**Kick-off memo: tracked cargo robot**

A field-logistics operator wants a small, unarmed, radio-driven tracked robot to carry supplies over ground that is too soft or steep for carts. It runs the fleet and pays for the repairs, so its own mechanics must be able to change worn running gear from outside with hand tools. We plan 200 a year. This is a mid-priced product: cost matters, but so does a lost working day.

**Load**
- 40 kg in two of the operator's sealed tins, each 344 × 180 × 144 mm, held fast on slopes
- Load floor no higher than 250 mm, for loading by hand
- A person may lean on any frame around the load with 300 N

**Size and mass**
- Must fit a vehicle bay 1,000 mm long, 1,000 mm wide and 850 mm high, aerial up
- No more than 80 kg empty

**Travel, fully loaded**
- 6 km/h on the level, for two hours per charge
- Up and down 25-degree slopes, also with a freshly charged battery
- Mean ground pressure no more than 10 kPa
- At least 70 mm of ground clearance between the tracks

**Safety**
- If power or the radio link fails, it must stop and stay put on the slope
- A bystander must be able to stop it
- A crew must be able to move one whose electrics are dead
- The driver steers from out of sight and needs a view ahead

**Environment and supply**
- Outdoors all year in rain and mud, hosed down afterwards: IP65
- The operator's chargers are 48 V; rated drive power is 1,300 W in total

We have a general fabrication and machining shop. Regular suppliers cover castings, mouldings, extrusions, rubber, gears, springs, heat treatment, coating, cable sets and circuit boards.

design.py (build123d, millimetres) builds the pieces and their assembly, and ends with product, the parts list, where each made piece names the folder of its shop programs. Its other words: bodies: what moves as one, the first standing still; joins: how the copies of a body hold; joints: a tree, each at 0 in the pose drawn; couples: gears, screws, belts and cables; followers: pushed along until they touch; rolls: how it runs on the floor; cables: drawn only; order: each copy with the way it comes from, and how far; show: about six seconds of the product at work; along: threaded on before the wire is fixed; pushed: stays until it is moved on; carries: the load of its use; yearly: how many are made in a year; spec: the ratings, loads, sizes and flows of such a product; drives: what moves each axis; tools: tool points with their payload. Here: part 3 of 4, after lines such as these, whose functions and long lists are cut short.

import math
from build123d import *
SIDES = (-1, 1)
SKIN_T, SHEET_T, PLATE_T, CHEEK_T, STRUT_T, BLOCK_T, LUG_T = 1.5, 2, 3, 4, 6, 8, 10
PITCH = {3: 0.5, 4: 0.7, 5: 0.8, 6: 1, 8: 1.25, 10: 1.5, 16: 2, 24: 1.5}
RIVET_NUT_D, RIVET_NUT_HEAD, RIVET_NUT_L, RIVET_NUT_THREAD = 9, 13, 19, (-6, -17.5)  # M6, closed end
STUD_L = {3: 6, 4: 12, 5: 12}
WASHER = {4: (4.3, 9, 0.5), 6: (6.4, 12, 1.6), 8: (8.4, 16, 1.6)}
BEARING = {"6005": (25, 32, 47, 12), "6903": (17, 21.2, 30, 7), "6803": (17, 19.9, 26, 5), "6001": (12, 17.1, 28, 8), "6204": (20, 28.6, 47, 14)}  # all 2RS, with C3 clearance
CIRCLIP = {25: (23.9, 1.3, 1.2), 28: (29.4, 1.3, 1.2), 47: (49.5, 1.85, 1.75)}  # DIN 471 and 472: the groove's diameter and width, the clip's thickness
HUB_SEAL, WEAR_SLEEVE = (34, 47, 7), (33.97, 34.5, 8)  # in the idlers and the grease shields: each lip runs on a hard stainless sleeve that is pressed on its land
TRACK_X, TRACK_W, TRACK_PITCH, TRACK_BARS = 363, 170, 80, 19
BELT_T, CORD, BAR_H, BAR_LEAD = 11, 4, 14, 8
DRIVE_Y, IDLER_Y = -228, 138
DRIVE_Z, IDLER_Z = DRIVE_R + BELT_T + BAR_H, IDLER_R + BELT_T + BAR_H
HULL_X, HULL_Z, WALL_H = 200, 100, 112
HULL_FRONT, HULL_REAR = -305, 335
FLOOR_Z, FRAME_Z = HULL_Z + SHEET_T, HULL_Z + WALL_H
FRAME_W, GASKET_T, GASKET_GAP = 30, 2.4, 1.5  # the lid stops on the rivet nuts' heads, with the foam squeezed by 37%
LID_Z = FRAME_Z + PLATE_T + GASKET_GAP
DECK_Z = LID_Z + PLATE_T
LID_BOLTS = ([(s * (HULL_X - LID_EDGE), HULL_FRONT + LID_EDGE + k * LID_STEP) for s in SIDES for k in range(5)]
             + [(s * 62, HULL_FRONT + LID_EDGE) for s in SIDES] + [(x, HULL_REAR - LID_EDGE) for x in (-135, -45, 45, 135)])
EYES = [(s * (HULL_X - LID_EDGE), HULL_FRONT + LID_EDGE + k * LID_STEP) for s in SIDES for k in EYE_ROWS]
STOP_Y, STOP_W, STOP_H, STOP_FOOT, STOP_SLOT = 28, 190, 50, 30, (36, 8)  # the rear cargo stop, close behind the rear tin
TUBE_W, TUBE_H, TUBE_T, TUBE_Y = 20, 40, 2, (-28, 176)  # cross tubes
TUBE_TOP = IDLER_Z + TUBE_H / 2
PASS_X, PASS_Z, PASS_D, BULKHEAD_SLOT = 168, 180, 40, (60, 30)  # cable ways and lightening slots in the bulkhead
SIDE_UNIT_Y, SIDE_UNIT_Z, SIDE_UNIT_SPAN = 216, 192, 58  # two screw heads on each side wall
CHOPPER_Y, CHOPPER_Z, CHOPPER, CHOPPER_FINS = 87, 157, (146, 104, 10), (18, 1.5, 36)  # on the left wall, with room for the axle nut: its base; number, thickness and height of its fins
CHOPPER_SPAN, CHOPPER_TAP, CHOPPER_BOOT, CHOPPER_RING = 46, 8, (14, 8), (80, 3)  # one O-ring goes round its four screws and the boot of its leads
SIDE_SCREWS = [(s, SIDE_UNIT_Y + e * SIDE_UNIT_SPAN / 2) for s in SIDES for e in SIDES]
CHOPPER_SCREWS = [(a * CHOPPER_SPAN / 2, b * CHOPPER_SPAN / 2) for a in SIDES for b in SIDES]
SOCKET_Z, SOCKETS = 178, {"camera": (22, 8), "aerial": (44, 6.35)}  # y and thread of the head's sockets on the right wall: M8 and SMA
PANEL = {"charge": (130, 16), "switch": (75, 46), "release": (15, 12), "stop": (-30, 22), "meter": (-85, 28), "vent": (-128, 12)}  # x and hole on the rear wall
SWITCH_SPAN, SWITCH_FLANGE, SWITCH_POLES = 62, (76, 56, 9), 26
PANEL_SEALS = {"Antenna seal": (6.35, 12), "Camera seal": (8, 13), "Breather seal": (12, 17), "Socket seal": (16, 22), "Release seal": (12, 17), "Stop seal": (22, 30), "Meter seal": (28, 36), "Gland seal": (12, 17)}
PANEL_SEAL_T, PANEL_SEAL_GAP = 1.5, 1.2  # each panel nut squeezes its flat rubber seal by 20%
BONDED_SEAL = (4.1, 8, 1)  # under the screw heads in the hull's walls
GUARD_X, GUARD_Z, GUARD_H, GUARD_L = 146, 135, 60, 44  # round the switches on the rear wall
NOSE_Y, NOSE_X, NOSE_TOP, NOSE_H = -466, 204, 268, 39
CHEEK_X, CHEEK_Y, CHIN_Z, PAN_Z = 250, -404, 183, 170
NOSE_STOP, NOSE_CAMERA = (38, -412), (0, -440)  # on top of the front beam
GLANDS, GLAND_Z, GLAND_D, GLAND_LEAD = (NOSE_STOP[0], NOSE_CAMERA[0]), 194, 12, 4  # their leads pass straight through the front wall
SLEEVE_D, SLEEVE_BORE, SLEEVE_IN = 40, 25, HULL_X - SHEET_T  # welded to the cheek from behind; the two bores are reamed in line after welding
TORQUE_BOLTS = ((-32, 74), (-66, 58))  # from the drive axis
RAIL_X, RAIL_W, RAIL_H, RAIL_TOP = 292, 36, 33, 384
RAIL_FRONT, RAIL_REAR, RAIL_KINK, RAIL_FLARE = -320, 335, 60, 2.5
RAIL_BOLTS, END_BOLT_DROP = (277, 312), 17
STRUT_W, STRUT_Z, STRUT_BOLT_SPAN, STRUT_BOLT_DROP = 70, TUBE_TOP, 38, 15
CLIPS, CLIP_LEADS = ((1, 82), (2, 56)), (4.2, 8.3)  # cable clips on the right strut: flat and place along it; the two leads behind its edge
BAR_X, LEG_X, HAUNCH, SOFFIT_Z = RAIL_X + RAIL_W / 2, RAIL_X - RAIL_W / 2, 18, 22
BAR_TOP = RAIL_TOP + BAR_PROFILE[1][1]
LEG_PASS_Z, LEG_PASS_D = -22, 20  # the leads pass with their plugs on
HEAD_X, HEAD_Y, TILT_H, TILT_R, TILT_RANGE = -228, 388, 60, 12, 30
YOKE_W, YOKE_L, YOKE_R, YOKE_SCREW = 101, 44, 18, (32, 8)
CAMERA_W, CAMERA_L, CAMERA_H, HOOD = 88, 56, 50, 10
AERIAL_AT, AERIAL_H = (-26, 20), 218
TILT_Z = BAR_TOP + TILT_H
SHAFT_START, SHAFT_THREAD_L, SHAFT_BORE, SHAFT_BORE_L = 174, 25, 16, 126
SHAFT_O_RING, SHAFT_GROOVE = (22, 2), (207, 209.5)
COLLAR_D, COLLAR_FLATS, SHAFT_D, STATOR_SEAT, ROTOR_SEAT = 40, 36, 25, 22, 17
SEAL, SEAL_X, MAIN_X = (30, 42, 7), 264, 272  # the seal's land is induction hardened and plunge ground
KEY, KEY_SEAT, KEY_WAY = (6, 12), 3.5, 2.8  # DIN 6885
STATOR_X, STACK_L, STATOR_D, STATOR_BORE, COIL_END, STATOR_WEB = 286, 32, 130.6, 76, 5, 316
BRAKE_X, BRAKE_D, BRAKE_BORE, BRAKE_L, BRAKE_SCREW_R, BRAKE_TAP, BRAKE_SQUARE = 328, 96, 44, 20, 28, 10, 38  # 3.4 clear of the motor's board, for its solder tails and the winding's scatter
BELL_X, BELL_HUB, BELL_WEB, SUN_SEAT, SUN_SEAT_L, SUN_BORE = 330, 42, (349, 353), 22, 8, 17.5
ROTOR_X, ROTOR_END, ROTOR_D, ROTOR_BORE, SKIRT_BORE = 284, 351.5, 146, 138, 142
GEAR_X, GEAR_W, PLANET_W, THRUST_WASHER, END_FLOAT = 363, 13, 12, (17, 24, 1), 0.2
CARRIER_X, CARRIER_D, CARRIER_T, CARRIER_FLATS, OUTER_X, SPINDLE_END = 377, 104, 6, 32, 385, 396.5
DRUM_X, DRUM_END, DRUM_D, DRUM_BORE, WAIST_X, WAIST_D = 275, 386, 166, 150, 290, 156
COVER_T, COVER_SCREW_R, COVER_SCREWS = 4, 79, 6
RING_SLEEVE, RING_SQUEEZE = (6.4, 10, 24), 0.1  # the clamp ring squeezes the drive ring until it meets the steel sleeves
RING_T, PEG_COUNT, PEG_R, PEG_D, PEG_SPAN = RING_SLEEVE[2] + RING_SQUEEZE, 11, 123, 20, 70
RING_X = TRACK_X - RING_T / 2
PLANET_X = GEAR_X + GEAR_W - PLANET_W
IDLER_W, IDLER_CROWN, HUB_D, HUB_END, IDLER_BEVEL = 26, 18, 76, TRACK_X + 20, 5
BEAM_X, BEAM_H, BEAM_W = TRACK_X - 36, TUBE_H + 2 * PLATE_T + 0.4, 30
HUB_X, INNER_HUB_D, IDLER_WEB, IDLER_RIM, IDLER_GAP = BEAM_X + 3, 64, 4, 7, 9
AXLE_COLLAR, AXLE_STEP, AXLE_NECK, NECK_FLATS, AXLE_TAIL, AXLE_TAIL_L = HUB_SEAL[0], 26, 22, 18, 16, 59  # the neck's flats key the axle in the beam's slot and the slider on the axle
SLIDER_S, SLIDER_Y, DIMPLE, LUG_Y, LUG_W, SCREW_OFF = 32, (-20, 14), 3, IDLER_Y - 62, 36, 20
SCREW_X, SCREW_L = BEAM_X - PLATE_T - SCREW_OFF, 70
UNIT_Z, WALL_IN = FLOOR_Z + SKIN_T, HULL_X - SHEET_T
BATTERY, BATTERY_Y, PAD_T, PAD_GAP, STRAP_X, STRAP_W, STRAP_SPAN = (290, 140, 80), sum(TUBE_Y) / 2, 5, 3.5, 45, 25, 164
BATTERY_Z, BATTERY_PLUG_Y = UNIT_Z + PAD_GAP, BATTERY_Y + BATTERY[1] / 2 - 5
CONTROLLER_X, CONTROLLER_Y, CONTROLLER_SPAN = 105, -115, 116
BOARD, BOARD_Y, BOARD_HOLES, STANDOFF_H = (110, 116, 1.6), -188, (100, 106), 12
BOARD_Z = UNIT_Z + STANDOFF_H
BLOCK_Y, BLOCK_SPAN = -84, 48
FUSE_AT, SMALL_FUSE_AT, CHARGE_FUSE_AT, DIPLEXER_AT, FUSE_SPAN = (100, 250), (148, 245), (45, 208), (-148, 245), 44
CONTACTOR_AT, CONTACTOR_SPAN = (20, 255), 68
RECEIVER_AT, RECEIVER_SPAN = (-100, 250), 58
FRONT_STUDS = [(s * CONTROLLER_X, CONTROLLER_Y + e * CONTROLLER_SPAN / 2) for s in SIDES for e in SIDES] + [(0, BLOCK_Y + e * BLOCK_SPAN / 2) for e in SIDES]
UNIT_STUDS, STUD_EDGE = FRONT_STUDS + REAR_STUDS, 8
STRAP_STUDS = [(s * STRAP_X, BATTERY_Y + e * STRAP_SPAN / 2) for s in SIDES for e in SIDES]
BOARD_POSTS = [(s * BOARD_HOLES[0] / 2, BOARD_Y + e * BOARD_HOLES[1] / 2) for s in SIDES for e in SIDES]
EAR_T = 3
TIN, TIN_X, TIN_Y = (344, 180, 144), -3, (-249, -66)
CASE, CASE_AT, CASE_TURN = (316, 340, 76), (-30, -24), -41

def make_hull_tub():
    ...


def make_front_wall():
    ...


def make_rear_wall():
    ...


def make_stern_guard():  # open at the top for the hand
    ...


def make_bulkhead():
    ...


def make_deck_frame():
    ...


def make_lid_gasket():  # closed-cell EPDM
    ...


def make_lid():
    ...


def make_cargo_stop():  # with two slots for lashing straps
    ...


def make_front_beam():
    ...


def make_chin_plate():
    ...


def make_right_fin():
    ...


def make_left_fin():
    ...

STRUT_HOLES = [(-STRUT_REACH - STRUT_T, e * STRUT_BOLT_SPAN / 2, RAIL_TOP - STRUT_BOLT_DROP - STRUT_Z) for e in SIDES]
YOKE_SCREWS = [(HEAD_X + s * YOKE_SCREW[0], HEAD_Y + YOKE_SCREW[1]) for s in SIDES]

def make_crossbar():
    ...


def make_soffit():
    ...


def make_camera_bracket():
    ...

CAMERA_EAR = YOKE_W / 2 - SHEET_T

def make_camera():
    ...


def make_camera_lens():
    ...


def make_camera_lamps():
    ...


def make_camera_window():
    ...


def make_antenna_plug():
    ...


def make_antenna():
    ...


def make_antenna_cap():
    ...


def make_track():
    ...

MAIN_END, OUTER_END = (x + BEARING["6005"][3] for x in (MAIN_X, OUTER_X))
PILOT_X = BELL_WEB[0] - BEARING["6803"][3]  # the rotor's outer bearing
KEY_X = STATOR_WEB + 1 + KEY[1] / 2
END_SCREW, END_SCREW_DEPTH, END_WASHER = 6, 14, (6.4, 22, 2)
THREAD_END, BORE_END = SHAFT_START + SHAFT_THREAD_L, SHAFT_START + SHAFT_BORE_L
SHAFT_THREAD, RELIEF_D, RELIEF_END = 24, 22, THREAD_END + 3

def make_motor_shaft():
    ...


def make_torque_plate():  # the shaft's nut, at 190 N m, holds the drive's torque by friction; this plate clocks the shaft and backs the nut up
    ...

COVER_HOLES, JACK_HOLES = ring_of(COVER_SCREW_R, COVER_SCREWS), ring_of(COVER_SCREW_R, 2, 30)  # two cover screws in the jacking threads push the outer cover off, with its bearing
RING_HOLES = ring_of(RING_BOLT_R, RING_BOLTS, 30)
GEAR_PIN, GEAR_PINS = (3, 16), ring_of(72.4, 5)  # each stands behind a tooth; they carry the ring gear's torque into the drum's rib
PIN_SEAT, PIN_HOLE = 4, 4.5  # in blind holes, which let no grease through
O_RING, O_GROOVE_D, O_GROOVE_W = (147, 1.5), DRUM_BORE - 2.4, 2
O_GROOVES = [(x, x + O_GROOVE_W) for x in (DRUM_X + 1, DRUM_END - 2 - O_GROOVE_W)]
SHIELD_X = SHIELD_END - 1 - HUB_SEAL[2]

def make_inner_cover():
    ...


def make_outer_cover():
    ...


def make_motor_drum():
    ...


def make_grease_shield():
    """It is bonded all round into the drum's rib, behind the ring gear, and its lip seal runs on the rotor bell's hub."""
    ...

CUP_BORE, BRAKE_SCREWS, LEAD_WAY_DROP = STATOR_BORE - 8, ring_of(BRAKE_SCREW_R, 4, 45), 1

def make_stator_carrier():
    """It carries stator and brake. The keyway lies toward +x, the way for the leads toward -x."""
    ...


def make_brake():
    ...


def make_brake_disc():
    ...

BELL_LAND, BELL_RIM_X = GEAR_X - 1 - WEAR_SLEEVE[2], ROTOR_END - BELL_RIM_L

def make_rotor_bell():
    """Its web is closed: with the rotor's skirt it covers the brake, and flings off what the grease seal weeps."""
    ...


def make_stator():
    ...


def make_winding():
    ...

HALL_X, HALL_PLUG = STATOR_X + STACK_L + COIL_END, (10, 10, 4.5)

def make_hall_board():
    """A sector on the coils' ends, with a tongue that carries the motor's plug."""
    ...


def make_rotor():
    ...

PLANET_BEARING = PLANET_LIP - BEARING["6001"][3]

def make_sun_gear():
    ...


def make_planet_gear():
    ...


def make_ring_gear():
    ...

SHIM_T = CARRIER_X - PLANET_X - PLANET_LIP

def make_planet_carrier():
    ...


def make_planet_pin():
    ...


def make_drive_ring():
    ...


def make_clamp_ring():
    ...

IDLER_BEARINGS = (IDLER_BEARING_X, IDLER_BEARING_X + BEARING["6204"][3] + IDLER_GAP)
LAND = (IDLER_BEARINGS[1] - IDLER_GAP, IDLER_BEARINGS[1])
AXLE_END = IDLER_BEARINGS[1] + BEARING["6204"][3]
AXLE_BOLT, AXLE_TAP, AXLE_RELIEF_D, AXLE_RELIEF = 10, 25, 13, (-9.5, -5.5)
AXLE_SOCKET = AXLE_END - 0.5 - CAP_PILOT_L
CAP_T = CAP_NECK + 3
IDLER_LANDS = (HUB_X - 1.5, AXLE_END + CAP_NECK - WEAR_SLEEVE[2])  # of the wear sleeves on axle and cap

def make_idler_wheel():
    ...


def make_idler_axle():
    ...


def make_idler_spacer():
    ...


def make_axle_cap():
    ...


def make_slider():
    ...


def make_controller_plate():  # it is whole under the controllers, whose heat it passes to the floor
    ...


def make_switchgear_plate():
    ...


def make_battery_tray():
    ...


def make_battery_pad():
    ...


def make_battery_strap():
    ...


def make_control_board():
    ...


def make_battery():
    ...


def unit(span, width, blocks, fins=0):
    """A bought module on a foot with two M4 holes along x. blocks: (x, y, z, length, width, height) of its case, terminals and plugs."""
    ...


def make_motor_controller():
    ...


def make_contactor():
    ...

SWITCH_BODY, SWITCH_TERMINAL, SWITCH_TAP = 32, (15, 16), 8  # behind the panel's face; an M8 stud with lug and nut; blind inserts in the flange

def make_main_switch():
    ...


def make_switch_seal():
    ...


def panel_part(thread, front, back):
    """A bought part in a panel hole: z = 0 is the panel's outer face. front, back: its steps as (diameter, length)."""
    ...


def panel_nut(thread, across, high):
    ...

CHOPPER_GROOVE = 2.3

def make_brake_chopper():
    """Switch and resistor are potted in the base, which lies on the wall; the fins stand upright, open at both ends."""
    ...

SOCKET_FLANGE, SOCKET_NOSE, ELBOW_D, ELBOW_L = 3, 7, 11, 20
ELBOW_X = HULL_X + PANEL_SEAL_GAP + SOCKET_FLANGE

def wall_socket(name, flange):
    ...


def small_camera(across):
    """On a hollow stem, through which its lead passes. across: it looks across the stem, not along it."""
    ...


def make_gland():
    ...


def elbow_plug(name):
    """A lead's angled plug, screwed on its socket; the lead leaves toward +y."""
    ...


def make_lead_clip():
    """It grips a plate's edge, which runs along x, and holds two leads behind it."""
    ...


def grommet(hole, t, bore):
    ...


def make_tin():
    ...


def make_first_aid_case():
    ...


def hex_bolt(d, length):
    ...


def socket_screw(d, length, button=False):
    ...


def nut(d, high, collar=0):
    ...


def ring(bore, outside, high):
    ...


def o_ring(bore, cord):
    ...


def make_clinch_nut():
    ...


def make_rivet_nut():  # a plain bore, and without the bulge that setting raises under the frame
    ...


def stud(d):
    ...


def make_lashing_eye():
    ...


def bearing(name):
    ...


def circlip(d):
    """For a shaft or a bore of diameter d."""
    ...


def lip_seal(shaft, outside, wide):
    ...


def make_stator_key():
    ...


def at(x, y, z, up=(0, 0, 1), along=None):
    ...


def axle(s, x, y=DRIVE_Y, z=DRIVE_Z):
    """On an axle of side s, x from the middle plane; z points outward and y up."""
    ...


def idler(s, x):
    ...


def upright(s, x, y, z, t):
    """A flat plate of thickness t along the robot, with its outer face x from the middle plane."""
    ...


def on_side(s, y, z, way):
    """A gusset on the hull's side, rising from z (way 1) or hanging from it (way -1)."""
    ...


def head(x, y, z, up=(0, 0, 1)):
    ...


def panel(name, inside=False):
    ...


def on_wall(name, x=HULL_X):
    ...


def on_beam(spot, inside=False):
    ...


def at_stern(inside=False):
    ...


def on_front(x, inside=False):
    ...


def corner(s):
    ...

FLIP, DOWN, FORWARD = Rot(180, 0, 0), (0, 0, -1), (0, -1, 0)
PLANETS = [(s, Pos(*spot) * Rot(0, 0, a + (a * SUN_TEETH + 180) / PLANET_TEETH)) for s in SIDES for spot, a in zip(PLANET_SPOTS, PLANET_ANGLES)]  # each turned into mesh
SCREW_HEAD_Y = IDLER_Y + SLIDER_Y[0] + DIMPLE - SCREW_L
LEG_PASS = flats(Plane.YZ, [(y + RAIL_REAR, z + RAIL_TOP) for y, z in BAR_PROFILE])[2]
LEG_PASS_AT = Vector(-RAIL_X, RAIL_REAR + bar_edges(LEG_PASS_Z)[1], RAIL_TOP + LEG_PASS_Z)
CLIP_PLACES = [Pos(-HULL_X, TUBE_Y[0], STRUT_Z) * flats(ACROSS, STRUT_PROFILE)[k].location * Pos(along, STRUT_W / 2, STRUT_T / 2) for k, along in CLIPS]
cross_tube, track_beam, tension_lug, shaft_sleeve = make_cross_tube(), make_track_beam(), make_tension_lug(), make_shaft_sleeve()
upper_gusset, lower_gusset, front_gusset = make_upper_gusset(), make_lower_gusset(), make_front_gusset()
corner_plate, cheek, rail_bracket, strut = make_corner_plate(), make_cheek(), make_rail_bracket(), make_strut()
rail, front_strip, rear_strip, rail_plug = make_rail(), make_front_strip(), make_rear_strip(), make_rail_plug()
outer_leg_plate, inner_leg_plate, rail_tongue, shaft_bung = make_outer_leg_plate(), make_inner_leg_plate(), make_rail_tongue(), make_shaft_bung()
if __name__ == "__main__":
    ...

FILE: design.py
    track, motor_shaft, torque_plate, inner_cover, outer_cover = make_track(), make_motor_shaft(), make_torque_plate(), make_inner_cover(), make_outer_cover()
    motor_drum, rotor_bell, stator, winding, hall_board, rotor = make_motor_drum(), make_rotor_bell(), make_stator(), make_winding(), make_hall_board(), make_rotor()
    sun_gear, planet_gear, ring_gear, planet_carrier, planet_pin = make_sun_gear(), make_planet_gear(), make_ring_gear(), make_planet_carrier(), make_planet_pin()
    stator_carrier, stator_key, brake, brake_disc, drive_ring, clamp_ring = make_stator_carrier(), make_stator_key(), make_brake(), make_brake_disc(), make_drive_ring(), make_clamp_ring()
    grease_shield, wear_sleeve = make_grease_shield(), ring(*WEAR_SLEEVE)
    shaft_seal, hub_seal, clips, lashing_eye, lead_clip = lip_seal(*SEAL), lip_seal(WEAR_SLEEVE[1], *HUB_SEAL[1:]), {d: circlip(d) for d in CIRCLIP}, make_lashing_eye(), make_lead_clip()
    idler_wheel, idler_axle, idler_spacer, axle_cap, slider = make_idler_wheel(), make_idler_axle(), make_idler_spacer(), make_axle_cap(), make_slider()
    battery_strap, motor_controller, standoff, camera_lamps, tin = make_battery_strap(), make_motor_controller(), panel_nut(3, 5.5, STANDOFF_H), make_camera_lamps(), make_tin()
    races = {name: bearing(name) for name in BEARING}
    washer = {d: ring(*size) for d, size in WASHER.items()}
    m6x20, m6x8, m8x12, m8x16, m8x25, m10x30, m10x70 = (hex_bolt(*size) for size in ((6, 20), (6, 8), (8, 12), (8, 16), (8, 25), (10, 30), (10, SCREW_L)))
    cover_screw, m4x20, m6x40 = socket_screw(4, 12), socket_screw(4, 20), socket_screw(6, 40)
    m3x6, m4x8, m4x10, m4x12, m5x10, m6x12 = (socket_screw(*size, button=True) for size in ((3, 6), (4, 8), (4, 10), (4, 12), (5, 10), (6, 12)))
    m4_nut, m5_nut, m8_nut, m10_nut, m16_nut, m24_nut = (nut(*size) for size in ((4, 3.2, 1.8), (5, 4.7, 1.5), (8, 6.8, 2.4), (10, 8.4), (16, 14.8, 4.8), (24, 21.5)))
    m5_clinch, rivet_nut, m3_stud, m4_stud, m5_stud = make_clinch_nut(), make_rivet_nut(), stud(3), stud(4), stud(5)
    ring_sleeve, spring_pin, planet_shim, end_washer, pass_grommet = ring(*RING_SLEEVE), ring(1.8, *GEAR_PIN), ring(12.1, 17, SHIM_T), ring(*END_WASHER), grommet(PASS_D, SKIN_T, PASS_D - 6)
    panel_seal = {name: Pos(0, 0, (PANEL_SEAL_GAP - PANEL_SEAL_T) / 2) * ring(*size, PANEL_SEAL_T) for name, size in PANEL_SEALS.items()}
    thrust_washer, bonded_seal, side_unit, small_unit = ring(*THRUST_WASHER), ring(*BONDED_SEAL), [(0, 0, 0, 44, 32, 14), (0, 0, 14, 24, 28, 8)], [(0, 0, 0, 30, 16, 22)]

    assembly = Compound(children=[
        at(0, 0, HULL_Z) * make_hull_tub(),  # Hull tub-1
        at(0, HULL_FRONT, HULL_Z) * make_front_wall(),  # Front wall-1
        at(0, HULL_REAR, FLOOR_Z) * make_rear_wall(),  # Rear wall-1
        at(0, HULL_REAR, GUARD_Z) * make_stern_guard(),  # Stern guard-1
        at(0, TUBE_Y[0] + SKIN_T / 2, TUBE_TOP, FORWARD) * make_bulkhead(),  # Bulkhead-1
        at(0, 0, FRAME_Z) * make_deck_frame(),  # Deck frame-1
        *[at(x, y, FRAME_Z + PLATE_T) * rivet_nut for x, y in LID_BOLTS],  # Lid rivet nut
        at(0, 0, FRAME_Z + PLATE_T - (GASKET_T - GASKET_GAP) / 2) * make_lid_gasket(),  # Lid gasket-1
        at(0, 0, LID_Z) * make_lid(),  # Lid-1
        at(0, STOP_Y, DECK_Z) * make_cargo_stop(),  # Cargo stop-1
        *[at(x, y, DECK_Z) * m6x20 for x, y in LID_BOLTS if (x, y) not in EYES],  # Lid bolt
        *[at(x, y, DECK_Z) * lashing_eye for x, y in EYES],  # Lashing eye
        *[at(0, y, IDLER_Z) * cross_tube for y in TUBE_Y],  # Cross tube
        *[at(s * BEAM_X, IDLER_Y, IDLER_Z, (0, 0, s), (s, 0, 0)) * track_beam for s in SIDES],  # Track beam
        *[at(s * SCREW_X, LUG_Y, IDLER_Z, (0, 1, 0), (0, 0, -s)) * tension_lug for s in SIDES],  # Tension lug
        *[axle(s, SLEEVE_IN) * shaft_sleeve for s in SIDES],  # Shaft sleeve
        *[upright(s, CHEEK_X, DRIVE_Y, DRIVE_Z, CHEEK_T) * cheek for s in SIDES],  # Cheek
        *[on_side(s, DRIVE_Y, DRIVE_Z + SLEEVE_D / 2, 1) * upper_gusset for s in SIDES],  # Upper gusset
        *[on_side(s, DRIVE_Y, DRIVE_Z - SLEEVE_D / 2, -1) * lower_gusset for s in SIDES],  # Lower gusset
        *[at(s * HULL_X, DRIVE_Y - SLEEVE_D / 2, DRIVE_Z + s * CHEEK_T / 2, (0, 0, -s), (s, 0, 0)) * front_gusset for s in SIDES],  # Front gusset
        at(0, CHEEK_Y, CHIN_Z) * make_chin_plate(),  # Chin plate-1
        *[corner(s) * corner_plate for s in SIDES],  # Corner plate
        at(0, NOSE_Y, NOSE_TOP) * make_front_beam(),  # Front beam-1
        *[at(s * CHEEK_X, RAIL_FRONT - PLATE_T * (s < 0), NOSE_TOP, (0, -s, 0), (s, 0, 0)) * rail_bracket for s in SIDES],  # Rail bracket
        at(-CHEEK_X, RAIL_FRONT - PLATE_T, NOSE_TOP) * make_right_fin(),  # Right fin-1
        at(CHEEK_X, RAIL_FRONT - PLATE_T, NOSE_TOP) * make_left_fin(),  # Left fin-1
        *[at(s * HULL_X, TUBE_Y[0], STRUT_Z, along=(-s, 0, 0)) * strut for s in SIDES],  # Strut

        *[at(s * RAIL_X, 0, RAIL_TOP) * rail for s in SIDES],  # Rail
        *[at(s * RAIL_X, RAIL_FRONT, RAIL_TOP - RAIL_H) * front_strip for s in SIDES],  # Front strip
        *[at(s * RAIL_X, RAIL_KINK, RAIL_TOP - RAIL_H) * Rot(-RAIL_FLARE, 0, 0) * rear_strip for s in SIDES],  # Rear strip
        *[at(s * RAIL_X, RAIL_FRONT + BLOCK_T, RAIL_TOP - END_BOLT_DROP, FORWARD) * rail_plug for s in SIDES],  # Rail plug
        at(0, RAIL_REAR, RAIL_TOP) * make_crossbar(),  # Crossbar-1
        at(0, RAIL_REAR, RAIL_TOP) * make_soffit(),  # Soffit-1
        *[upright(s, BAR_X, RAIL_REAR, RAIL_TOP, SKIN_T) * outer_leg_plate for s in SIDES],  # Outer leg plate
        *[upright(s, LEG_X + SKIN_T, RAIL_REAR, RAIL_TOP, SKIN_T) * inner_leg_plate for s in SIDES],  # Inner leg plate
        *[at(s * RAIL_X, RAIL_REAR, RAIL_TOP - SKIN_T - BLOCK_T) * rail_tongue for s in SIDES],  # Rail tongue
        *[at(s * RAIL_X, y, RAIL_TOP) * washer[8] for s in SIDES for y in RAIL_BOLTS],  # Rail washer
        *[at(s * RAIL_X, y, RAIL_TOP + WASHER[8][2]) * m8x12 for s in SIDES for y in RAIL_BOLTS],  # Rail bolt
        *[at(s * RAIL_X, RAIL_FRONT - PLATE_T, RAIL_TOP - END_BOLT_DROP, FORWARD) * washer[8] for s in SIDES],  # End washer
        *[at(s * RAIL_X, RAIL_FRONT - PLATE_T - WASHER[8][2], RAIL_TOP - END_BOLT_DROP, FORWARD) * m8x16 for s in SIDES],  # End bolt
        *[at(s * LEG_X, TUBE_Y[0] + y, STRUT_Z + z, (-s, 0, 0)) * m6x8 for s in SIDES for _, y, z in STRUT_HOLES],  # Strut bolt

        *[at(x, y, BAR_TOP - SKIN_T, DOWN) * m5_clinch for x, y in YOKE_SCREWS],  # Bracket clinch nut
        at(HEAD_X, HEAD_Y, BAR_TOP) * make_camera_bracket(),  # Camera bracket-1
        *[at(x, y, BAR_TOP + SHEET_T) * m5x10 for x, y in YOKE_SCREWS],  # Bracket screw
        head(0, 0, 0) * make_camera(),  # Camera-1
        head(0, 8 - CAMERA_L / 2, 0, FORWARD) * make_camera_lens(),  # Camera lens-1
        *[head(s * 21, 8 - CAMERA_L / 2, 0, FORWARD) * Rot(0, 0, 90 - 90 * s) * camera_lamps for s in SIDES],  # Camera lamps
        head(0, 3 - CAMERA_L / 2, 0, FORWARD) * make_camera_window(),  # Camera window-1
        *[head(s * YOKE_W / 2, 0, z, (s, 0, 0)) * washer[4] for s in SIDES for z in (0, TILT_R)],  # Tilt washer
        *[head(s * (YOKE_W / 2 + WASHER[4][2]), 0, z, (s, 0, 0)) * m4x10 for s in SIDES for z in (0, TILT_R)],  # Tilt screw
        head(*AERIAL_AT, CAMERA_H / 2) * make_antenna_plug(),  # Antenna plug-1
        head(*AERIAL_AT, CAMERA_H / 2) * make_antenna(),  # Antenna-1
        head(*AERIAL_AT, CAMERA_H / 2 + AERIAL_H) * make_antenna_cap(),  # Antenna cap-1

        *[at(s * TRACK_X, DRIVE_Y, BELT_T + BAR_H) * track for s in SIDES],  # Track
        *[upright(s, CHEEK_X + BLOCK_T, DRIVE_Y, DRIVE_Z, BLOCK_T) * torque_plate for s in SIDES],  # Torque plate
        *[axle(s, CHEEK_X + BLOCK_T, DRIVE_Y + y, DRIVE_Z + z) * m8x25 for s in SIDES for y, z in TORQUE_BOLTS],  # Torque bolt
        *[axle(s, CHEEK_X - CHEEK_T, DRIVE_Y + y, DRIVE_Z + z) * FLIP * m8_nut for s in SIDES for y, z in TORQUE_BOLTS],  # Torque nut
        *[axle(s, CHEEK_X) * motor_shaft for s in SIDES],  # Motor shaft
        *[axle(s, sum(SHAFT_GROOVE) / 2) * o_ring(*SHAFT_O_RING) for s in SIDES],  # Shaft O-ring
        *[axle(s, SLEEVE_IN) * FLIP * m24_nut for s in SIDES],  # Shaft nut
        *[axle(s, SHAFT_START) * shaft_bung for s in SIDES],  # Shaft bung
        *[axle(s, SEAL_X) * shaft_seal for s in SIDES],  # Shaft seal
        *[axle(s, DRUM_X) * inner_cover for s in SIDES],  # Inner cover
        *[axle(s, sum(ends) / 2) * o_ring(*O_RING) for s in SIDES for ends in O_GROOVES],  # Cover O-ring
        *[axle(s, MAIN_X) * races["6005"][0] for s in SIDES],  # Main bearing inner
        *[axle(s, MAIN_X) * races["6005"][1] for s in SIDES],  # Main bearing outer
        *[axle(s, MAIN_END) * clips[25] for s in SIDES],  # Circlip
        *[axle(s, MAIN_END) * clips[47] for s in SIDES],  # Cover circlip
        *[axle(s, KEY_X) * Pos(0, KEY_SEAT - STATOR_SEAT / 2) * stator_key for s in SIDES],  # Stator key
        *[axle(s, STATOR_WEB) * Rot(0, 0, -90) * stator_carrier for s in SIDES],  # Stator carrier
        *[axle(s, STATOR_X) * stator for s in SIDES],  # Stator
        *[axle(s, STATOR_X) * winding for s in SIDES],  # Winding
        *[axle(s, HALL_X) * hall_board for s in SIDES],  # Hall board
        *[axle(s, BRAKE_X) * brake for s in SIDES],  # Brake
        *[axle(s, BRAKE_X) * brake_disc for s in SIDES],  # Brake disc
        *[axle(s, STATOR_WEB) * Pos(*spot) * FLIP * m4x20 for s in SIDES for spot in BRAKE_SCREWS],  # Brake screw
        *[axle(s, ROTOR_X) * rotor for s in SIDES],  # Rotor
        *[axle(s, BELL_X) * rotor_bell for s in SIDES],  # Rotor bell
        *[axle(s, BELL_LAND) * wear_sleeve for s in SIDES],  # Bell wear sleeve
        *[axle(s, SHIELD_X) * grease_shield for s in SIDES],  # Grease shield
        *[axle(s, SHIELD_X) * hub_seal for s in SIDES],  # Grease seal
        *[axle(s, BELL_X) * races["6903"][0] for s in SIDES],  # Rotor bearing inner
        *[axle(s, BELL_X) * races["6903"][1] for s in SIDES],  # Rotor bearing outer
        *[axle(s, PILOT_X) * races["6803"][0] for s in SIDES],  # Pilot bearing inner
        *[axle(s, PILOT_X) * races["6803"][1] for s in SIDES],  # Pilot bearing outer
        *[axle(s, GEAR_X) * sun_gear for s in SIDES],  # Sun gear

        *[axle(s, CARRIER_X - THRUST_WASHER[2]) * thrust_washer for s in SIDES],  # Thrust washer
        *[axle(s, PLANET_X) * spot * planet_gear for s, spot in PLANETS],  # Planet gear
        *[axle(s, PLANET_X + PLANET_BEARING) * spot * races["6001"][0] for s, spot in PLANETS],  # Planet bearing inner
        *[axle(s, PLANET_X + PLANET_BEARING) * spot * races["6001"][1] for s, spot in PLANETS],  # Planet bearing outer
        *[axle(s, PLANET_X + PLANET_BEARING) * spot * FLIP * clips[28] for s, spot in PLANETS],  # Planet circlip
        *[axle(s, PLANET_X + PLANET_BEARING) * spot * planet_pin for s, spot in PLANETS],  # Planet pin
        *[axle(s, CARRIER_X - SHIM_T) * spot * planet_shim for s, spot in PLANETS],  # Planet shim
        *[axle(s, CARRIER_X) * planet_carrier for s in SIDES],  # Planet carrier
        *[axle(s, GEAR_X) * ring_gear for s in SIDES],  # Ring gear
        *[axle(s, GEAR_X - PIN_SEAT) * Pos(*spot) * spring_pin for s in SIDES for spot in GEAR_PINS],  # Gear pin
        *[axle(s, OUTER_X) * races["6005"][0] for s in SIDES],  # Outer bearing inner
        *[axle(s, OUTER_X) * races["6005"][1] for s in SIDES],  # Outer bearing outer
        *[axle(s, OUTER_END) * end_washer for s in SIDES],  # Spindle washer
        *[axle(s, OUTER_END + END_WASHER[2]) * m6x12 for s in SIDES],  # Spindle screw
        *[axle(s, DRUM_X) * motor_drum for s in SIDES],  # Motor drum
        *[axle(s, DRUM_END) * outer_cover for s in SIDES],  # Outer cover
        *[axle(s, DRUM_X - COVER_T) * Pos(*spot) * FLIP * cover_screw for s in SIDES for spot in COVER_HOLES],  # Inner cover screw
        *[axle(s, DRUM_END + COVER_T) * Pos(*spot) * cover_screw for s in SIDES for spot in COVER_HOLES],  # Outer cover screw
        *[axle(s, TRACK_X) * drive_ring for s in SIDES],  # Drive ring
        *[axle(s, RING_X) * Pos(*spot) * ring_sleeve for s in SIDES for spot in RING_HOLES],  # Ring sleeve
        *[axle(s, RING_X + RING_T) * clamp_ring for s in SIDES],  # Clamp ring
        *[axle(s, RING_X + RING_T + PLATE_T) * Pos(*spot) * washer[6] for s in SIDES for spot in RING_HOLES],  # Ring washer
        *[axle(s, RING_X + RING_T + PLATE_T + WASHER[6][2]) * Pos(*spot) * m6x40 for s in SIDES for spot in RING_HOLES],  # Ring screw

        *[idler(s, TRACK_X) * idler_wheel for s in SIDES],  # Idler wheel
        *[idler(s, x) * races["6204"][0] for s in SIDES for x in IDLER_BEARINGS],  # Idler bearing inner
        *[idler(s, x) * races["6204"][1] for s in SIDES for x in IDLER_BEARINGS],  # Idler bearing outer
        *[place * hub_seal for s in SIDES for place in (idler(s, HUB_X), idler(s, HUB_END) * FLIP)],  # Idler seal
        *[idler(s, x) * wear_sleeve for s in SIDES for x in IDLER_LANDS],  # Idler wear sleeve
        *[idler(s, LAND[0]) * idler_spacer for s in SIDES],  # Idler spacer
        *[idler(s, BEAM_X) * idler_axle for s in SIDES],  # Idler axle
        *[idler(s, AXLE_END) * axle_cap for s in SIDES],  # Axle cap
        *[idler(s, AXLE_END + CAP_T) * m10x30 for s in SIDES],  # Axle bolt
        *[at(s * (BEAM_X - PLATE_T), IDLER_Y, IDLER_Z, (s, 0, 0), (0, 0, -s)) * slider for s in SIDES],  # Slider
        *[idler(s, BEAM_X - PLATE_T - SLIDER_S) * FLIP * m16_nut for s in SIDES],  # Axle nut
        *[at(s * SCREW_X, SCREW_HEAD_Y, IDLER_Z, FORWARD) * m10x70 for s in SIDES],  # Tension screw
        *[at(s * SCREW_X, LUG_Y, IDLER_Z, FORWARD) * m10_nut for s in SIDES],  # Tension locknut

        at(0, 0, FLOOR_Z) * make_controller_plate(),  # Controller plate-1
        at(0, 0, FLOOR_Z) * make_switchgear_plate(),  # Switchgear plate-1
        *[at(x, y, FLOOR_Z) * m4_stud for x, y in UNIT_STUDS],  # Unit stud
        *[at(x, y, UNIT_Z + EAR_T) * m4_nut for x, y in UNIT_STUDS],  # Unit nut
        *[at(x, y, FLOOR_Z) * m5_stud for x, y in STRAP_STUDS],  # Strap stud
        *[at(x, y, UNIT_Z + SHEET_T) * m5_nut for x, y in STRAP_STUDS],  # Strap nut
        *[at(x, y, FLOOR_Z) * m3_stud for x, y in BOARD_POSTS],  # Board stud
        *[at(x, y, UNIT_Z) * standoff for x, y in BOARD_POSTS],  # Standoff
        *[at(x, y, BOARD_Z + BOARD[2]) * m3x6 for x, y in BOARD_POSTS],  # Board screw
        at(0, BOARD_Y, BOARD_Z) * make_control_board(),  # Control board-1
        at(0, BATTERY_Y, FLOOR_Z) * make_battery_tray(),  # Battery tray-1
        at(0, BATTERY_Y, UNIT_Z) * make_battery_pad(),  # Battery pad-1
        at(0, BATTERY_Y, BATTERY_Z) * make_battery(),  # Battery-1
        *[at(s * STRAP_X, BATTERY_Y, UNIT_Z) * battery_strap for s in SIDES],  # Battery strap
        *[at(s * CONTROLLER_X, CONTROLLER_Y, UNIT_Z, along=(0, 1, 0)) * motor_controller for s in SIDES],  # Motor controller
        at(0, BLOCK_Y, UNIT_Z, along=(0, 1, 0)) * unit(BLOCK_SPAN, 30, [(0, 0, 0, 32, 60, 28)]),  # Distribution block-1
        at(*FUSE_AT, UNIT_Z) * unit(FUSE_SPAN, 20, [(0, 0, 0, 26, 64, 28)]),  # Fuse-1
        at(*SMALL_FUSE_AT, UNIT_Z, along=(0, 1, 0)) * unit(FUSE_SPAN, 20, [(0, 0, 0, 16, 30, 22)]),  # Auxiliary fuse-1
        at(*CHARGE_FUSE_AT, UNIT_Z) * unit(FUSE_SPAN, 20, small_unit),  # Charge fuse-1
        at(*CONTACTOR_AT, UNIT_Z) * make_contactor(),  # Contactor-1
        at(*RECEIVER_AT, UNIT_Z) * unit(RECEIVER_SPAN, 28, [(0, 0, 0, 42, 28, 16)]),  # Receiver-1
        at(*DIPLEXER_AT, UNIT_Z, along=(0, 1, 0)) * unit(FUSE_SPAN, 20, small_unit),  # Diplexer-1
        axle(1, WALL_IN, SIDE_UNIT_Y, SIDE_UNIT_Z) * FLIP * unit(SIDE_UNIT_SPAN, 32, side_unit),  # Converter-1
        axle(-1, WALL_IN, SIDE_UNIT_Y, SIDE_UNIT_Z) * FLIP * unit(SIDE_UNIT_SPAN, 32, side_unit),  # Video transmitter-1
        *[axle(s, HULL_X, y, SIDE_UNIT_Z) * bonded_seal for s, y in SIDE_SCREWS],  # Side seal
        *[axle(s, HULL_X + BONDED_SEAL[2], y, SIDE_UNIT_Z) * m4x12 for s, y in SIDE_SCREWS],  # Side screw
        *[axle(s, WALL_IN - EAR_T, y, SIDE_UNIT_Z) * FLIP * m4_nut for s, y in SIDE_SCREWS],  # Side nut
        axle(1, HULL_X, CHOPPER_Y, CHOPPER_Z) * make_brake_chopper(),  # Brake chopper-1
        axle(1, HULL_X + CHOPPER_GROOVE / 2, CHOPPER_Y, CHOPPER_Z) * o_ring(*CHOPPER_RING),  # Chopper O-ring-1
        *[axle(1, WALL_IN, CHOPPER_Y, CHOPPER_Z) * Pos(*spot) * FLIP * m4x8 for spot in CHOPPER_SCREWS],  # Chopper screw
        panel("charge") * panel_part(16, [(22, 3), (20, 12)], [(16, 16)]),  # Charge socket-1
        panel("switch") * make_main_switch(),  # Main switch-1
        panel("release") * panel_part(12, [(17, 3), (15, 12)], [(12, 14)]),  # Release socket-1
        panel("vent") * panel_part(12, [(17, 6)], [(12, 8)]),  # Breather-1
        *[place * panel_part(22, [(30, 8), (20, 8), (40, 12)], [(22, 40)]) for place in (panel("stop"), on_beam(NOSE_STOP))],  # Stop button
        panel("meter") * panel_part(28, [(36, 5)], [(28, 26)]),  # Meter-1
        panel("charge") * panel_seal["Socket seal"],  # Socket seal-1
        panel("switch") * make_switch_seal(),  # Switch seal-1
        panel("release") * panel_seal["Release seal"],  # Release seal-1
        panel("vent") * panel_seal["Breather seal"],  # Breather seal-1
        *[place * panel_seal["Stop seal"] for place in (panel("stop"), on_beam(NOSE_STOP))],  # Stop seal
        panel("meter") * panel_seal["Meter seal"],  # Meter seal-1
        panel("charge", True) * panel_nut(16, 20, 4),  # Socket nut-1
        *[panel("switch", True) * Pos(e * SWITCH_SPAN / 2, 0) * m5x10 for e in SIDES],  # Switch screw
        panel("release", True) * panel_nut(12, 15, 4),  # Release nut-1
        panel("vent", True) * panel_nut(12, 15, 4),  # Breather nut-1
        *[place * panel_nut(22, 28, 5) for place in (panel("stop", True), on_beam(NOSE_STOP, True))],  # Stop nut
        panel("meter", True) * panel_nut(28, 34, 5),  # Meter nut-1
        on_wall("camera") * wall_socket("camera", PANEL_SEALS["Camera seal"][1]),  # Camera socket-1
        *[place * panel_seal["Camera seal"] for place in (on_wall("camera"), on_beam(NOSE_CAMERA), at_stern())],  # Camera seal
        *[place * panel_nut(8, 11, 3) for place in (on_wall("camera", WALL_IN) * FLIP, on_beam(NOSE_CAMERA, True), at_stern(True))],  # Camera nut
        on_wall("camera", ELBOW_X) * elbow_plug("camera"),  # Camera plug-1
        on_wall("aerial") * wall_socket("aerial", PANEL_SEALS["Antenna seal"][1]),  # Antenna socket-1
        on_wall("aerial") * panel_seal["Antenna seal"],  # Antenna seal-1
        on_wall("aerial", WALL_IN) * FLIP * panel_nut(6.35, 9, 2.5),  # Antenna nut-1
        on_wall("aerial", ELBOW_X) * elbow_plug("aerial"),  # Coax plug-1
        on_beam(NOSE_CAMERA) * small_camera(True),  # Nose camera-1
        at_stern() * small_camera(False),  # Stern camera-1
        *[on_front(x) * make_gland() for x in GLANDS],  # Gland
        *[on_front(x) * panel_seal["Gland seal"] for x in GLANDS],  # Gland seal
        *[on_front(x, True) * panel_nut(GLAND_D, 15, 4) for x in GLANDS],  # Gland nut
        *[place * lead_clip for place in CLIP_PLACES],  # Lead clip
        *[at(s * PASS_X, TUBE_Y[0] + SKIN_T / 2, PASS_Z, FORWARD) * pass_grommet for s in SIDES],  # Bulkhead grommet
        at(*LEG_PASS_AT, tuple(LEG_PASS.z_dir)) * grommet(LEG_PASS_D, SKIN_T, LEG_PASS_D - 4),  # Leg grommet-1

        *[at(TIN_X, y, DECK_Z) * tin for y in TIN_Y],  # Cargo tin
        at(*CASE_AT, DECK_Z + TIN[2]) * Rot(0, 0, CASE_TURN) * make_first_aid_case(),  # First aid case-1
    ])


# ---------------------------------------------------------------- product
def copies(name, count, s=None):
    """The names of a piece's copies; with s, those of that side."""
    first = count * (s == 1)
    return [f"{name}-{first + k + 1}" for k in range(count)]


def one(name, s):
    return copies(name, 1, s)[0]


def made(material, finish, *names, **more):
    return {name: {"folder": name.lower().replace(" ", "_"), "material": material, "finish": finish, **more} for name in names}


def thread(d, start, end, male=False, pitch=None):
    return {"male": male, "d": d, "pitch": pitch or PITCH[d], "from": list(start), "to": list(end)}


def tapped(name, *threads):
    PIECES[name]["threads"] = list(threads)


def bought(what, finish, grams, **more):
    return {"bought": what, "finish": finish, "grams": grams, **more}


PAINT, STEEL, ALUMINIUM = "#5b8089 paint", "mild steel S235", "aluminium 6061-T6"
MOTOR = "frameless outer-rotor BLDC motor 48 V 650 W, 9.6 N m, 750 rpm at no load, with Hall sensors and thermistor"
BRAKE = "spring-applied brake 12 V 18 W, 12 N m holding, 9 N m sliding"
CAMERA = "vehicle camera 12 V 4 W IP68 with 18 infrared lamps and SMA lead-through"
AERIAL = "flexible dual-band antenna 50 ohm, for control and video, rubber-sheathed, SMA plug"
PIECES = {
    **made(STEEL, PAINT, "Hull tub", "Front wall", "Rear wall", "Stern guard", "Bulkhead", "Deck frame", "Cross tube", "Track beam", "Tension lug", "Shaft sleeve", "Upper gusset", "Lower gusset", "Front gusset",
           "Cheek", "Chin plate", "Corner plate",
           "Front beam", "Rail bracket", "Right fin", "Left fin", "Strut", "Rail", "Front strip", "Rear strip", "Rail plug", "Crossbar", "Soffit", "Outer leg plate", "Inner leg plate",
           "Rail tongue", "Battery tray", "Controller plate", "Switchgear plate"),
    **made("structural steel S355", PAINT, "Torque plate"),
    **made(STEEL, "#2b3540 paint", "Camera bracket"),
    **made(STEEL, "zinc steel", "Slider", "Idler spacer"),
    **made("aluminium 5052-H32", "aluminium", "Battery strap"),
    **made(STEEL, PAINT, "Axle cap"),
    **made("aluminium 5052-H32", PAINT, "Lid", "Cargo stop"),
    **made("aluminium 5052-H32", "#3d5f60 paint", "Clamp ring"),
    **made("foam", "black foam", "Lid gasket", "Battery pad"),
    **made("alloy steel 42CrMo4", "zinc steel", "Motor shaft", "Idler axle"),
    **made("alloy steel 42CrMo4", "steel", "Ring gear", "Planet carrier", "Planet pin"),
    **made("case-hardening steel 16MnCr5", "steel", "Sun gear", "Planet gear"),
    **made(ALUMINIUM, "#3d5f60 paint", "Inner cover", "Outer cover", "Motor drum", "Idler wheel"),
    **made(ALUMINIUM, "aluminium", "Rotor bell", "Stator carrier", "Grease shield"),
    **made("HDPE", "#23282c plastic", "Drive ring"),
    **made("FR4", "green", "Control board"),
    "Track": bought("rubber track 170 x 80 x 19, corded", "#39444f rubber", 4900, material="rubber"),
    "Stator": bought(MOTOR, "steel", 1300, material="steel"), "Winding": bought(MOTOR, "copper", 700, material="copper"),
    "Hall board": bought(MOTOR, "green plastic", 8), "Rotor": bought(MOTOR, "blackened steel", 950, material="steel"),
    "Brake": bought(BRAKE, "zinc steel", 760, material="steel", threads=[thread(4, (x, y, 0), (x, y, BRAKE_TAP)) for x, y in BRAKE_SCREWS]), "Brake disc": bought(BRAKE, "dark grey plastic", 40),
    **{name: bought("double-lip shaft seal {} x {} x {} NBR".format(*size), "black rubber", 10, material="rubber NBR") for name, size in (("Shaft seal", SEAL), ("Idler seal", HUB_SEAL), ("Grease seal", HUB_SEAL))},
    **{name: bought("thin-walled wear sleeve for a 34 mm shaft, 8 wide, stainless, hard coated and ground", "stainless steel", 2, material="stainless steel") for name in ("Idler wear sleeve", "Bell wear sleeve")},
    **{name: bought(f"circlip DIN {norm} {d} x {CIRCLIP[d][2]}", "blackened steel", grams, material="spring steel", flexible=True)
       for name, norm, d, grams in (("Circlip", 471, 25, 2), ("Planet circlip", 472, 28, 2), ("Cover circlip", 472, 47, 6))},
    "Stator key": bought("parallel key DIN 6885 A 6 x 6 x 12", "steel", 3, material="steel"),
    "Ring sleeve": bought("spacer sleeve 6.4 x 10 x 24", "zinc steel", 9, material="steel"),
    "Gear pin": bought("spring pin ISO 8752 3 x 16", "blackened steel", 0.6, material="spring steel"),
    "Planet shim": bought("spacer ring 12 x 17 x 2.5", "steel", 2, material="steel"),
    "Thrust washer": bought("hardened shim DIN 988 17 x 24 x 1", "steel", 2, material="steel"),
    "Spindle washer": bought("wide washer 6.4 x 22 x 2", "zinc steel", 5, material="steel"),
    "Lashing eye": bought("eye bolt M6 x 20", "zinc steel", 28, material="steel", threads=[thread(6, (0, 0, 0), (0, 0, -20), True)]),
    **{f"{use} bearing {race}": {"bought": f"BEARING {size}"} for use, size in (("Main", 6005), ("Outer", 6005), ("Rotor", 6903), ("Pilot", 6803), ("Planet", 6001), ("Idler", 6204)) for race in ("inner", "outer")},
    **{name: {"bought": size} for name, size in {
        "Lid bolt": "ISO4017 M6x20", "Bracket clinch nut": "CLINCH M5", "Tilt washer": "DIN137 M4",
        "Cover O-ring": "ORING {}x{}".format(*O_RING), "Shaft O-ring": "ORING {}x{}".format(*SHAFT_O_RING),
        "Torque bolt": "ISO4017 M8x25", "Torque nut": "ISO7040 M8", "Shaft nut": "ISO4032 M24x1.5", "Spindle screw": "ISO7380 M6x12", "Inner cover screw": "ISO4762 M4x12",
        "Outer cover screw": "ISO4762 M4x12", "Brake screw": "ISO4762 M4x20", "Ring washer": "ISO7089 M6", "Ring screw": "ISO4762 M6x40", "Axle nut": "ISO7040 M16",
        "Tension screw": f"ISO4017 M10x{SCREW_L}", "Tension locknut": "ISO4032 M10", "Unit nut": "ISO10511 M4", "Chopper screw": "ISO7380 M4x8",
        "Strap nut": "ISO7040 M5", "Board screw": "ISO7380 M3x6", "Side nut": "ISO10511 M4", "Switch screw": "ISO7380 M5x10", "Strut bolt": "ISO4017 M6x8"}.items()},
    **{name: {"bought": size, "finish": PAINT} for name, size in {
        "Rail washer": "ISO7089 M8", "Rail bolt": "ISO4017 M8x12", "End washer": "ISO7089 M8", "End bolt": "ISO4017 M8x16", "Axle bolt": "ISO4017 M10x30"}.items()},
    "Bracket screw": {"bought": "ISO7380 M5x10", "finish": "blackened steel"}, "Side screw": {"bought": "ISO7380 M4x12", "finish": "blackened steel"},
    "Tilt screw": {"bought": "ISO7380 M4x10", "finish": "zinc steel"},
    "Side seal": bought("bonded seal M4, steel washer with NBR lip", "blackened steel", 0.3, material="steel"),
    "Lid rivet nut": bought("closed-end rivet nut M6, flat head", "zinc steel", 6, material="steel", threads=[thread(6, *((0, 0, z) for z in RIVET_NUT_THREAD))]),
    **{name: {"bought": f"STUD M{d}x{STUD_L[d]}"} for name, d in (("Board stud", 3), ("Unit stud", 4), ("Strap stud", 5))},
    "Standoff": bought("hexagon spacer M3 x 12, tapped through", "zinc steel", 1.5, material="steel", threads=[thread(3, (0, 0, STANDOFF_H), (0, 0, 0))]),
    "Camera": bought(CAMERA, "#232d38 paint", 300, material="aluminium",
                     threads=[*(thread(4, (s * CAMERA_EAR, 0, z), (s * (CAMERA_EAR - 10), 0, z)) for s in SIDES for z in (0, TILT_R)),
                              thread(6.35, (*AERIAL_AT, CAMERA_H / 2 + 6), (*AERIAL_AT, CAMERA_H / 2), True, 0.706)]),
    "Camera lens": bought(CAMERA, "#3a4450 plastic", 10), "Camera lamps": bought(CAMERA, "white plastic", 4), "Camera window": bought(CAMERA, "clear", 14),
    "Antenna plug": bought(AERIAL, "chrome", 8, material="brass", threads=[thread(6.35, (0, 0, 0), (0, 0, 7), pitch=0.706)]),
    "Antenna": bought(AERIAL, "#1c2a30 rubber", 14, material="rubber"), "Antenna cap": bought(AERIAL, "#b0283c plastic", 5),
    "Battery": bought("lithium-ion battery pack 48 V 20 Ah, 13S6P, with 60 A protection board (BMS), thermistor and quick connector", "#2a5ca8 plastic", 6500),
    "Motor controller": bought("BLDC motor controller 48 V 25 A, reversing, regenerative braking with a settable limit, with speed pulse and ready outputs", "aluminium", 420, material="aluminium"),
    "Brake chopper": bought("brake chopper 56 V with 3.9 ohm resistor on a finned heat sink, 220 W steady, 800 W for 30 s, with thermistor lead and thermal cut-out, potted, IP67", "aluminium", 640,
                            material="aluminium", threads=[thread(4, (x, y, 0), (x, y, CHOPPER_TAP)) for x, y in CHOPPER_SCREWS]),
    "Chopper O-ring": bought("O-ring {} x {} silicone".format(*CHOPPER_RING), "black rubber", 2, material="silicone"),
    "Distribution block": bought("two-pole distribution block 100 A with 58 V fuses of 30, 30, 20 and 1 A", "black plastic", 120),
    "Fuse": bought("fuse 60 A 58 V in a covered holder", "black plastic", 60),
    "Auxiliary fuse": bought("blade fuse 5 A 58 V in a covered holder", "black plastic", 15),
    "Charge fuse": bought("blade fuse 7.5 A 58 V and blocking diode 10 A 100 V in a covered holder", "black plastic", 25),
    "Contactor": bought("contactor 60 V 100 A, coil 12 V 4 W, with a 47 ohm precharge relay that has its own 12 V coil terminal", "dark grey plastic", 330),
    "Receiver": bought("radio control receiver 5 V 0.5 W with failsafe and telemetry", "black plastic", 25),
    "Diplexer": bought("antenna diplexer 50 ohm for the control and video bands, SMA", "aluminium", 30, material="aluminium"),
    "Converter": bought("DC-DC converter 48 V to 12 V 7 A, potted", "aluminium", 100, material="aluminium"),
    "Video transmitter": bought("video transmitter 12 V 6 W", "aluminium", 45, material="aluminium"),
    **{name: bought(what, finish, grams, threads=[thread(PANEL[key][1], (0, 0, 0), (0, 0, -10), True, pitch)]) for name, key, pitch, what, finish, grams in (
        ("Charge socket", "charge", 1, "charge socket 60 V 8 A IP67 with cap", "black plastic", 25),
        ("Release socket", "release", 1, "brake release socket 12 V 6 A, M12, two poles, keyed, IP67 with cap", "black plastic", 14),
        ("Stop button", "stop", 1, "mushroom stop button 22 mm IP67, latching, one closed contact 6 A", "#c0281e plastic", 60), ("Meter", "meter", 1, "panel voltmeter 60 V IP67", "black plastic", 25),
        ("Breather", "vent", 1.5, "membrane vent plug M12 x 1.5 IP68", "black plastic", 4))},
    "Main switch": bought("rotary battery switch 60 V 100 A IP67, flange mounted, M8 terminals", "#c0281e plastic", 190,
                          threads=[thread(5, *((e * SWITCH_SPAN / 2, 0, PANEL_SEAL_GAP + z) for z in (0, SWITCH_TAP))) for e in SIDES]),
    "Switch seal": bought(f"flange gasket {PANEL_SEAL_T} EPDM for the battery switch", "black rubber", 4, material="rubber EPDM"),
    **{name: bought(f"small vehicle camera 12 V 2 W IP68 with infrared lamps, 130 degrees wide and 90 high, looking {way} its hollow M8 stem", "black plastic", 45,
                    threads=[thread(8, (0, 0, 0), (0, 0, -10), True, 1)]) for name, way in (("Nose camera", "across"), ("Stern camera", "along"))},
    "Gland": bought("cable gland M12 x 1.5 IP68 for a 4 mm lead", "black plastic", 6, threads=[thread(GLAND_D, (0, 0, 0), (0, 0, -10), True, 1.5)]),
    **{name: piece for socket, plug, key, pitch, kind in (("Camera socket", "Camera plug", "camera", 1, "M8, 4 poles, keyed"), ("Antenna socket", "Coax plug", "aerial", 0.706, "SMA"))
       for d, nose in [(SOCKETS[key][1], ELBOW_X - HULL_X)] for name, piece in {
           socket: bought(f"bulkhead socket {kind}, IP67", "chrome", 8, material="brass", threads=[thread(d, (0, 0, a), (0, 0, b), True, pitch) for a, b in ((0, -10), (nose + SOCKET_NOSE, nose))]),
           plug: bought(f"angled cable plug {kind}, IP67", "black plastic", 8, threads=[thread(d, (0, 0, 0), (0, 0, SOCKET_NOSE + 1), pitch=pitch)])}.items()},
    **{name: bought(f"panel nut {size}", "chrome", grams, material="brass", threads=[thread(d, (0, 0, 0), (0, 0, high), pitch=pitch)]) for name, size, d, pitch, high, grams in (
        ("Socket nut", "M16 x 1", 16, 1, 4, 5), ("Camera nut", "M8 x 1", 8, 1, 3, 1.5), ("Stop nut", "M22 x 1", 22, 1, 5, 12), ("Meter nut", "M28 x 1", 28, 1, 5, 16),
        ("Breather nut", "M12 x 1.5", 12, 1.5, 4, 3), ("Gland nut", "M12 x 1.5", 12, 1.5, 4, 3), ("Antenna nut", "1/4-36", 6.35, 0.706, 2.5, 1), ("Release nut", "M12 x 1", 12, 1, 4, 3))},
    "Shaft bung": bought("split cable sealing insert for a 16 mm bore, holes 8 and 2.5, NBR", "black rubber", 3, material="rubber NBR"),
    "Lead clip": bought("cable edge clip for 6 mm plate", "black plastic", 1, material="PA6", flexible=True),
    **{name: bought(f"flat sealing washer {d} x {outside} x {PANEL_SEAL_T} EPDM", "black rubber", 0.4, material="rubber EPDM") for name, (d, outside) in PANEL_SEALS.items()},
    "Bulkhead grommet": bought("grommet for a 40 mm hole", "black rubber", 4, material="rubber"), "Leg grommet": bought("split grommet for a 20 mm hole", "black rubber", 1, material="rubber"),
    "Cargo tin": bought("sealed steel tin 344 x 180 x 144", "#5c4a1e paint", 900, prop=True), "First aid case": bought("first aid case", "#4d5240 plastic", 1200, prop=True),
}
tapped("Tension lug", thread(10, (0, 0, 0), (0, 0, LUG_T)))
tapped("Idler axle", thread(AXLE_TAIL, (0, 0, -AXLE_TAIL_L), (0, 0, AXLE_RELIEF[0]), True), thread(AXLE_BOLT, (0, 0, AXLE_SOCKET - BEAM_X), (0, 0, AXLE_END - BEAM_X - AXLE_TAP)))
tapped("Rail plug", thread(8, (0, 0, BLOCK_T), (0, 0, 0)))
tapped("Outer cover", *(thread(4, (x, y, COVER_T), (x, y, 0)) for x, y in JACK_HOLES))
tapped("Motor shaft", thread(SHAFT_THREAD, (0, 0, SHAFT_START - CHEEK_X), (0, 0, THREAD_END - CHEEK_X), True), thread(END_SCREW, (0, 0, SPINDLE_END - CHEEK_X), (0, 0, SPINDLE_END - END_SCREW_DEPTH - CHEEK_X)))

HAND = {-1: "right", 1: "left"}
UP, BACK, ACROSS_X, RIGHT = [0, 0, 1], [0, 1, 0], [1, 0, 0], [-1, 0, 0]
BODIES, JOINS, JOINTS, COUPLES, DRIVES = {"frame": ["Hull tub-1"]}, [], [], [], []
BODIES["head"] = ["Camera-1", "Camera lens-1", *copies("Camera lamps", 2), "Camera window-1", *copies("Tilt washer", 4), *copies("Tilt screw", 4), "Antenna plug-1", "Antenna-1", "Antenna cap-1"]
JOINTS.append({"name": "camera tilt", "type": "hinge", "on": "frame", "moves": "head", "at": [HEAD_X, HEAD_Y, TILT_Z], "axis": ACROSS_X, "range": [-TILT_RANGE, TILT_RANGE],
               "holds_by": ["Tilt washer-2", "Camera bracket-1"]})

# All steel seams are MIG welds, TIG on the 1.5 mm sheet and on the aluminium lid; the plates that carry the studs are spot welded.
# Screws and nuts without a nylon insert go in with medium threadlocker; the gears run in grease, shut in between the outer cover and the grease shield.
JOINS += [[a, b, "weld"] for a, others in {
    "Hull tub-1": ["Front wall-1", "Rear wall-1", "Bulkhead-1", "Deck frame-1", *copies("Cross tube", 2), *copies("Shaft sleeve", 2), *copies("Strut", 2)],
    "Deck frame-1": ["Front wall-1", "Rear wall-1", "Bulkhead-1"], "Bulkhead-1": ["Cross tube-1"], "Rear wall-1": ["Stern guard-1"], "Lid-1": ["Cargo stop-1"],
    "Chin plate-1": ["Front wall-1", "Front beam-1"], "Crossbar-1": ["Soffit-1"]}.items() for b in others]
FLOOR_PLATES = {"Controller plate-1": [*copies("Unit stud", len(FRONT_STUDS)), *copies("Board stud", 4)], "Switchgear plate-1": copies("Unit stud", len(UNIT_STUDS))[len(FRONT_STUDS):],
                "Battery tray-1": copies("Strap stud", 4)}
for plate, studs in FLOOR_PLATES.items():
    JOINS += [["Hull tub-1", plate, "weld"], *([plate, name, "press"] for name in studs)]
JOINS += [["Deck frame-1", name, "crimp"] for name in copies("Lid rivet nut", len(LID_BOLTS))] + [["Crossbar-1", name, "press"] for name in copies("Bracket clinch nut", 2)]
JOINS += [["Strut-1", name, "clamp"] for name in copies("Lead clip", len(CLIPS))]
JOINS += [["Battery pad-1", "Battery tray-1", "glue"], ["Cargo tin-1", "Lid-1", "rests"], ["Cargo tin-2", "Lid-1", "rests"], ["First aid case-1", "Cargo tin-2", "rests"], ["First aid case-1", "Cargo tin-1", "rests"]]
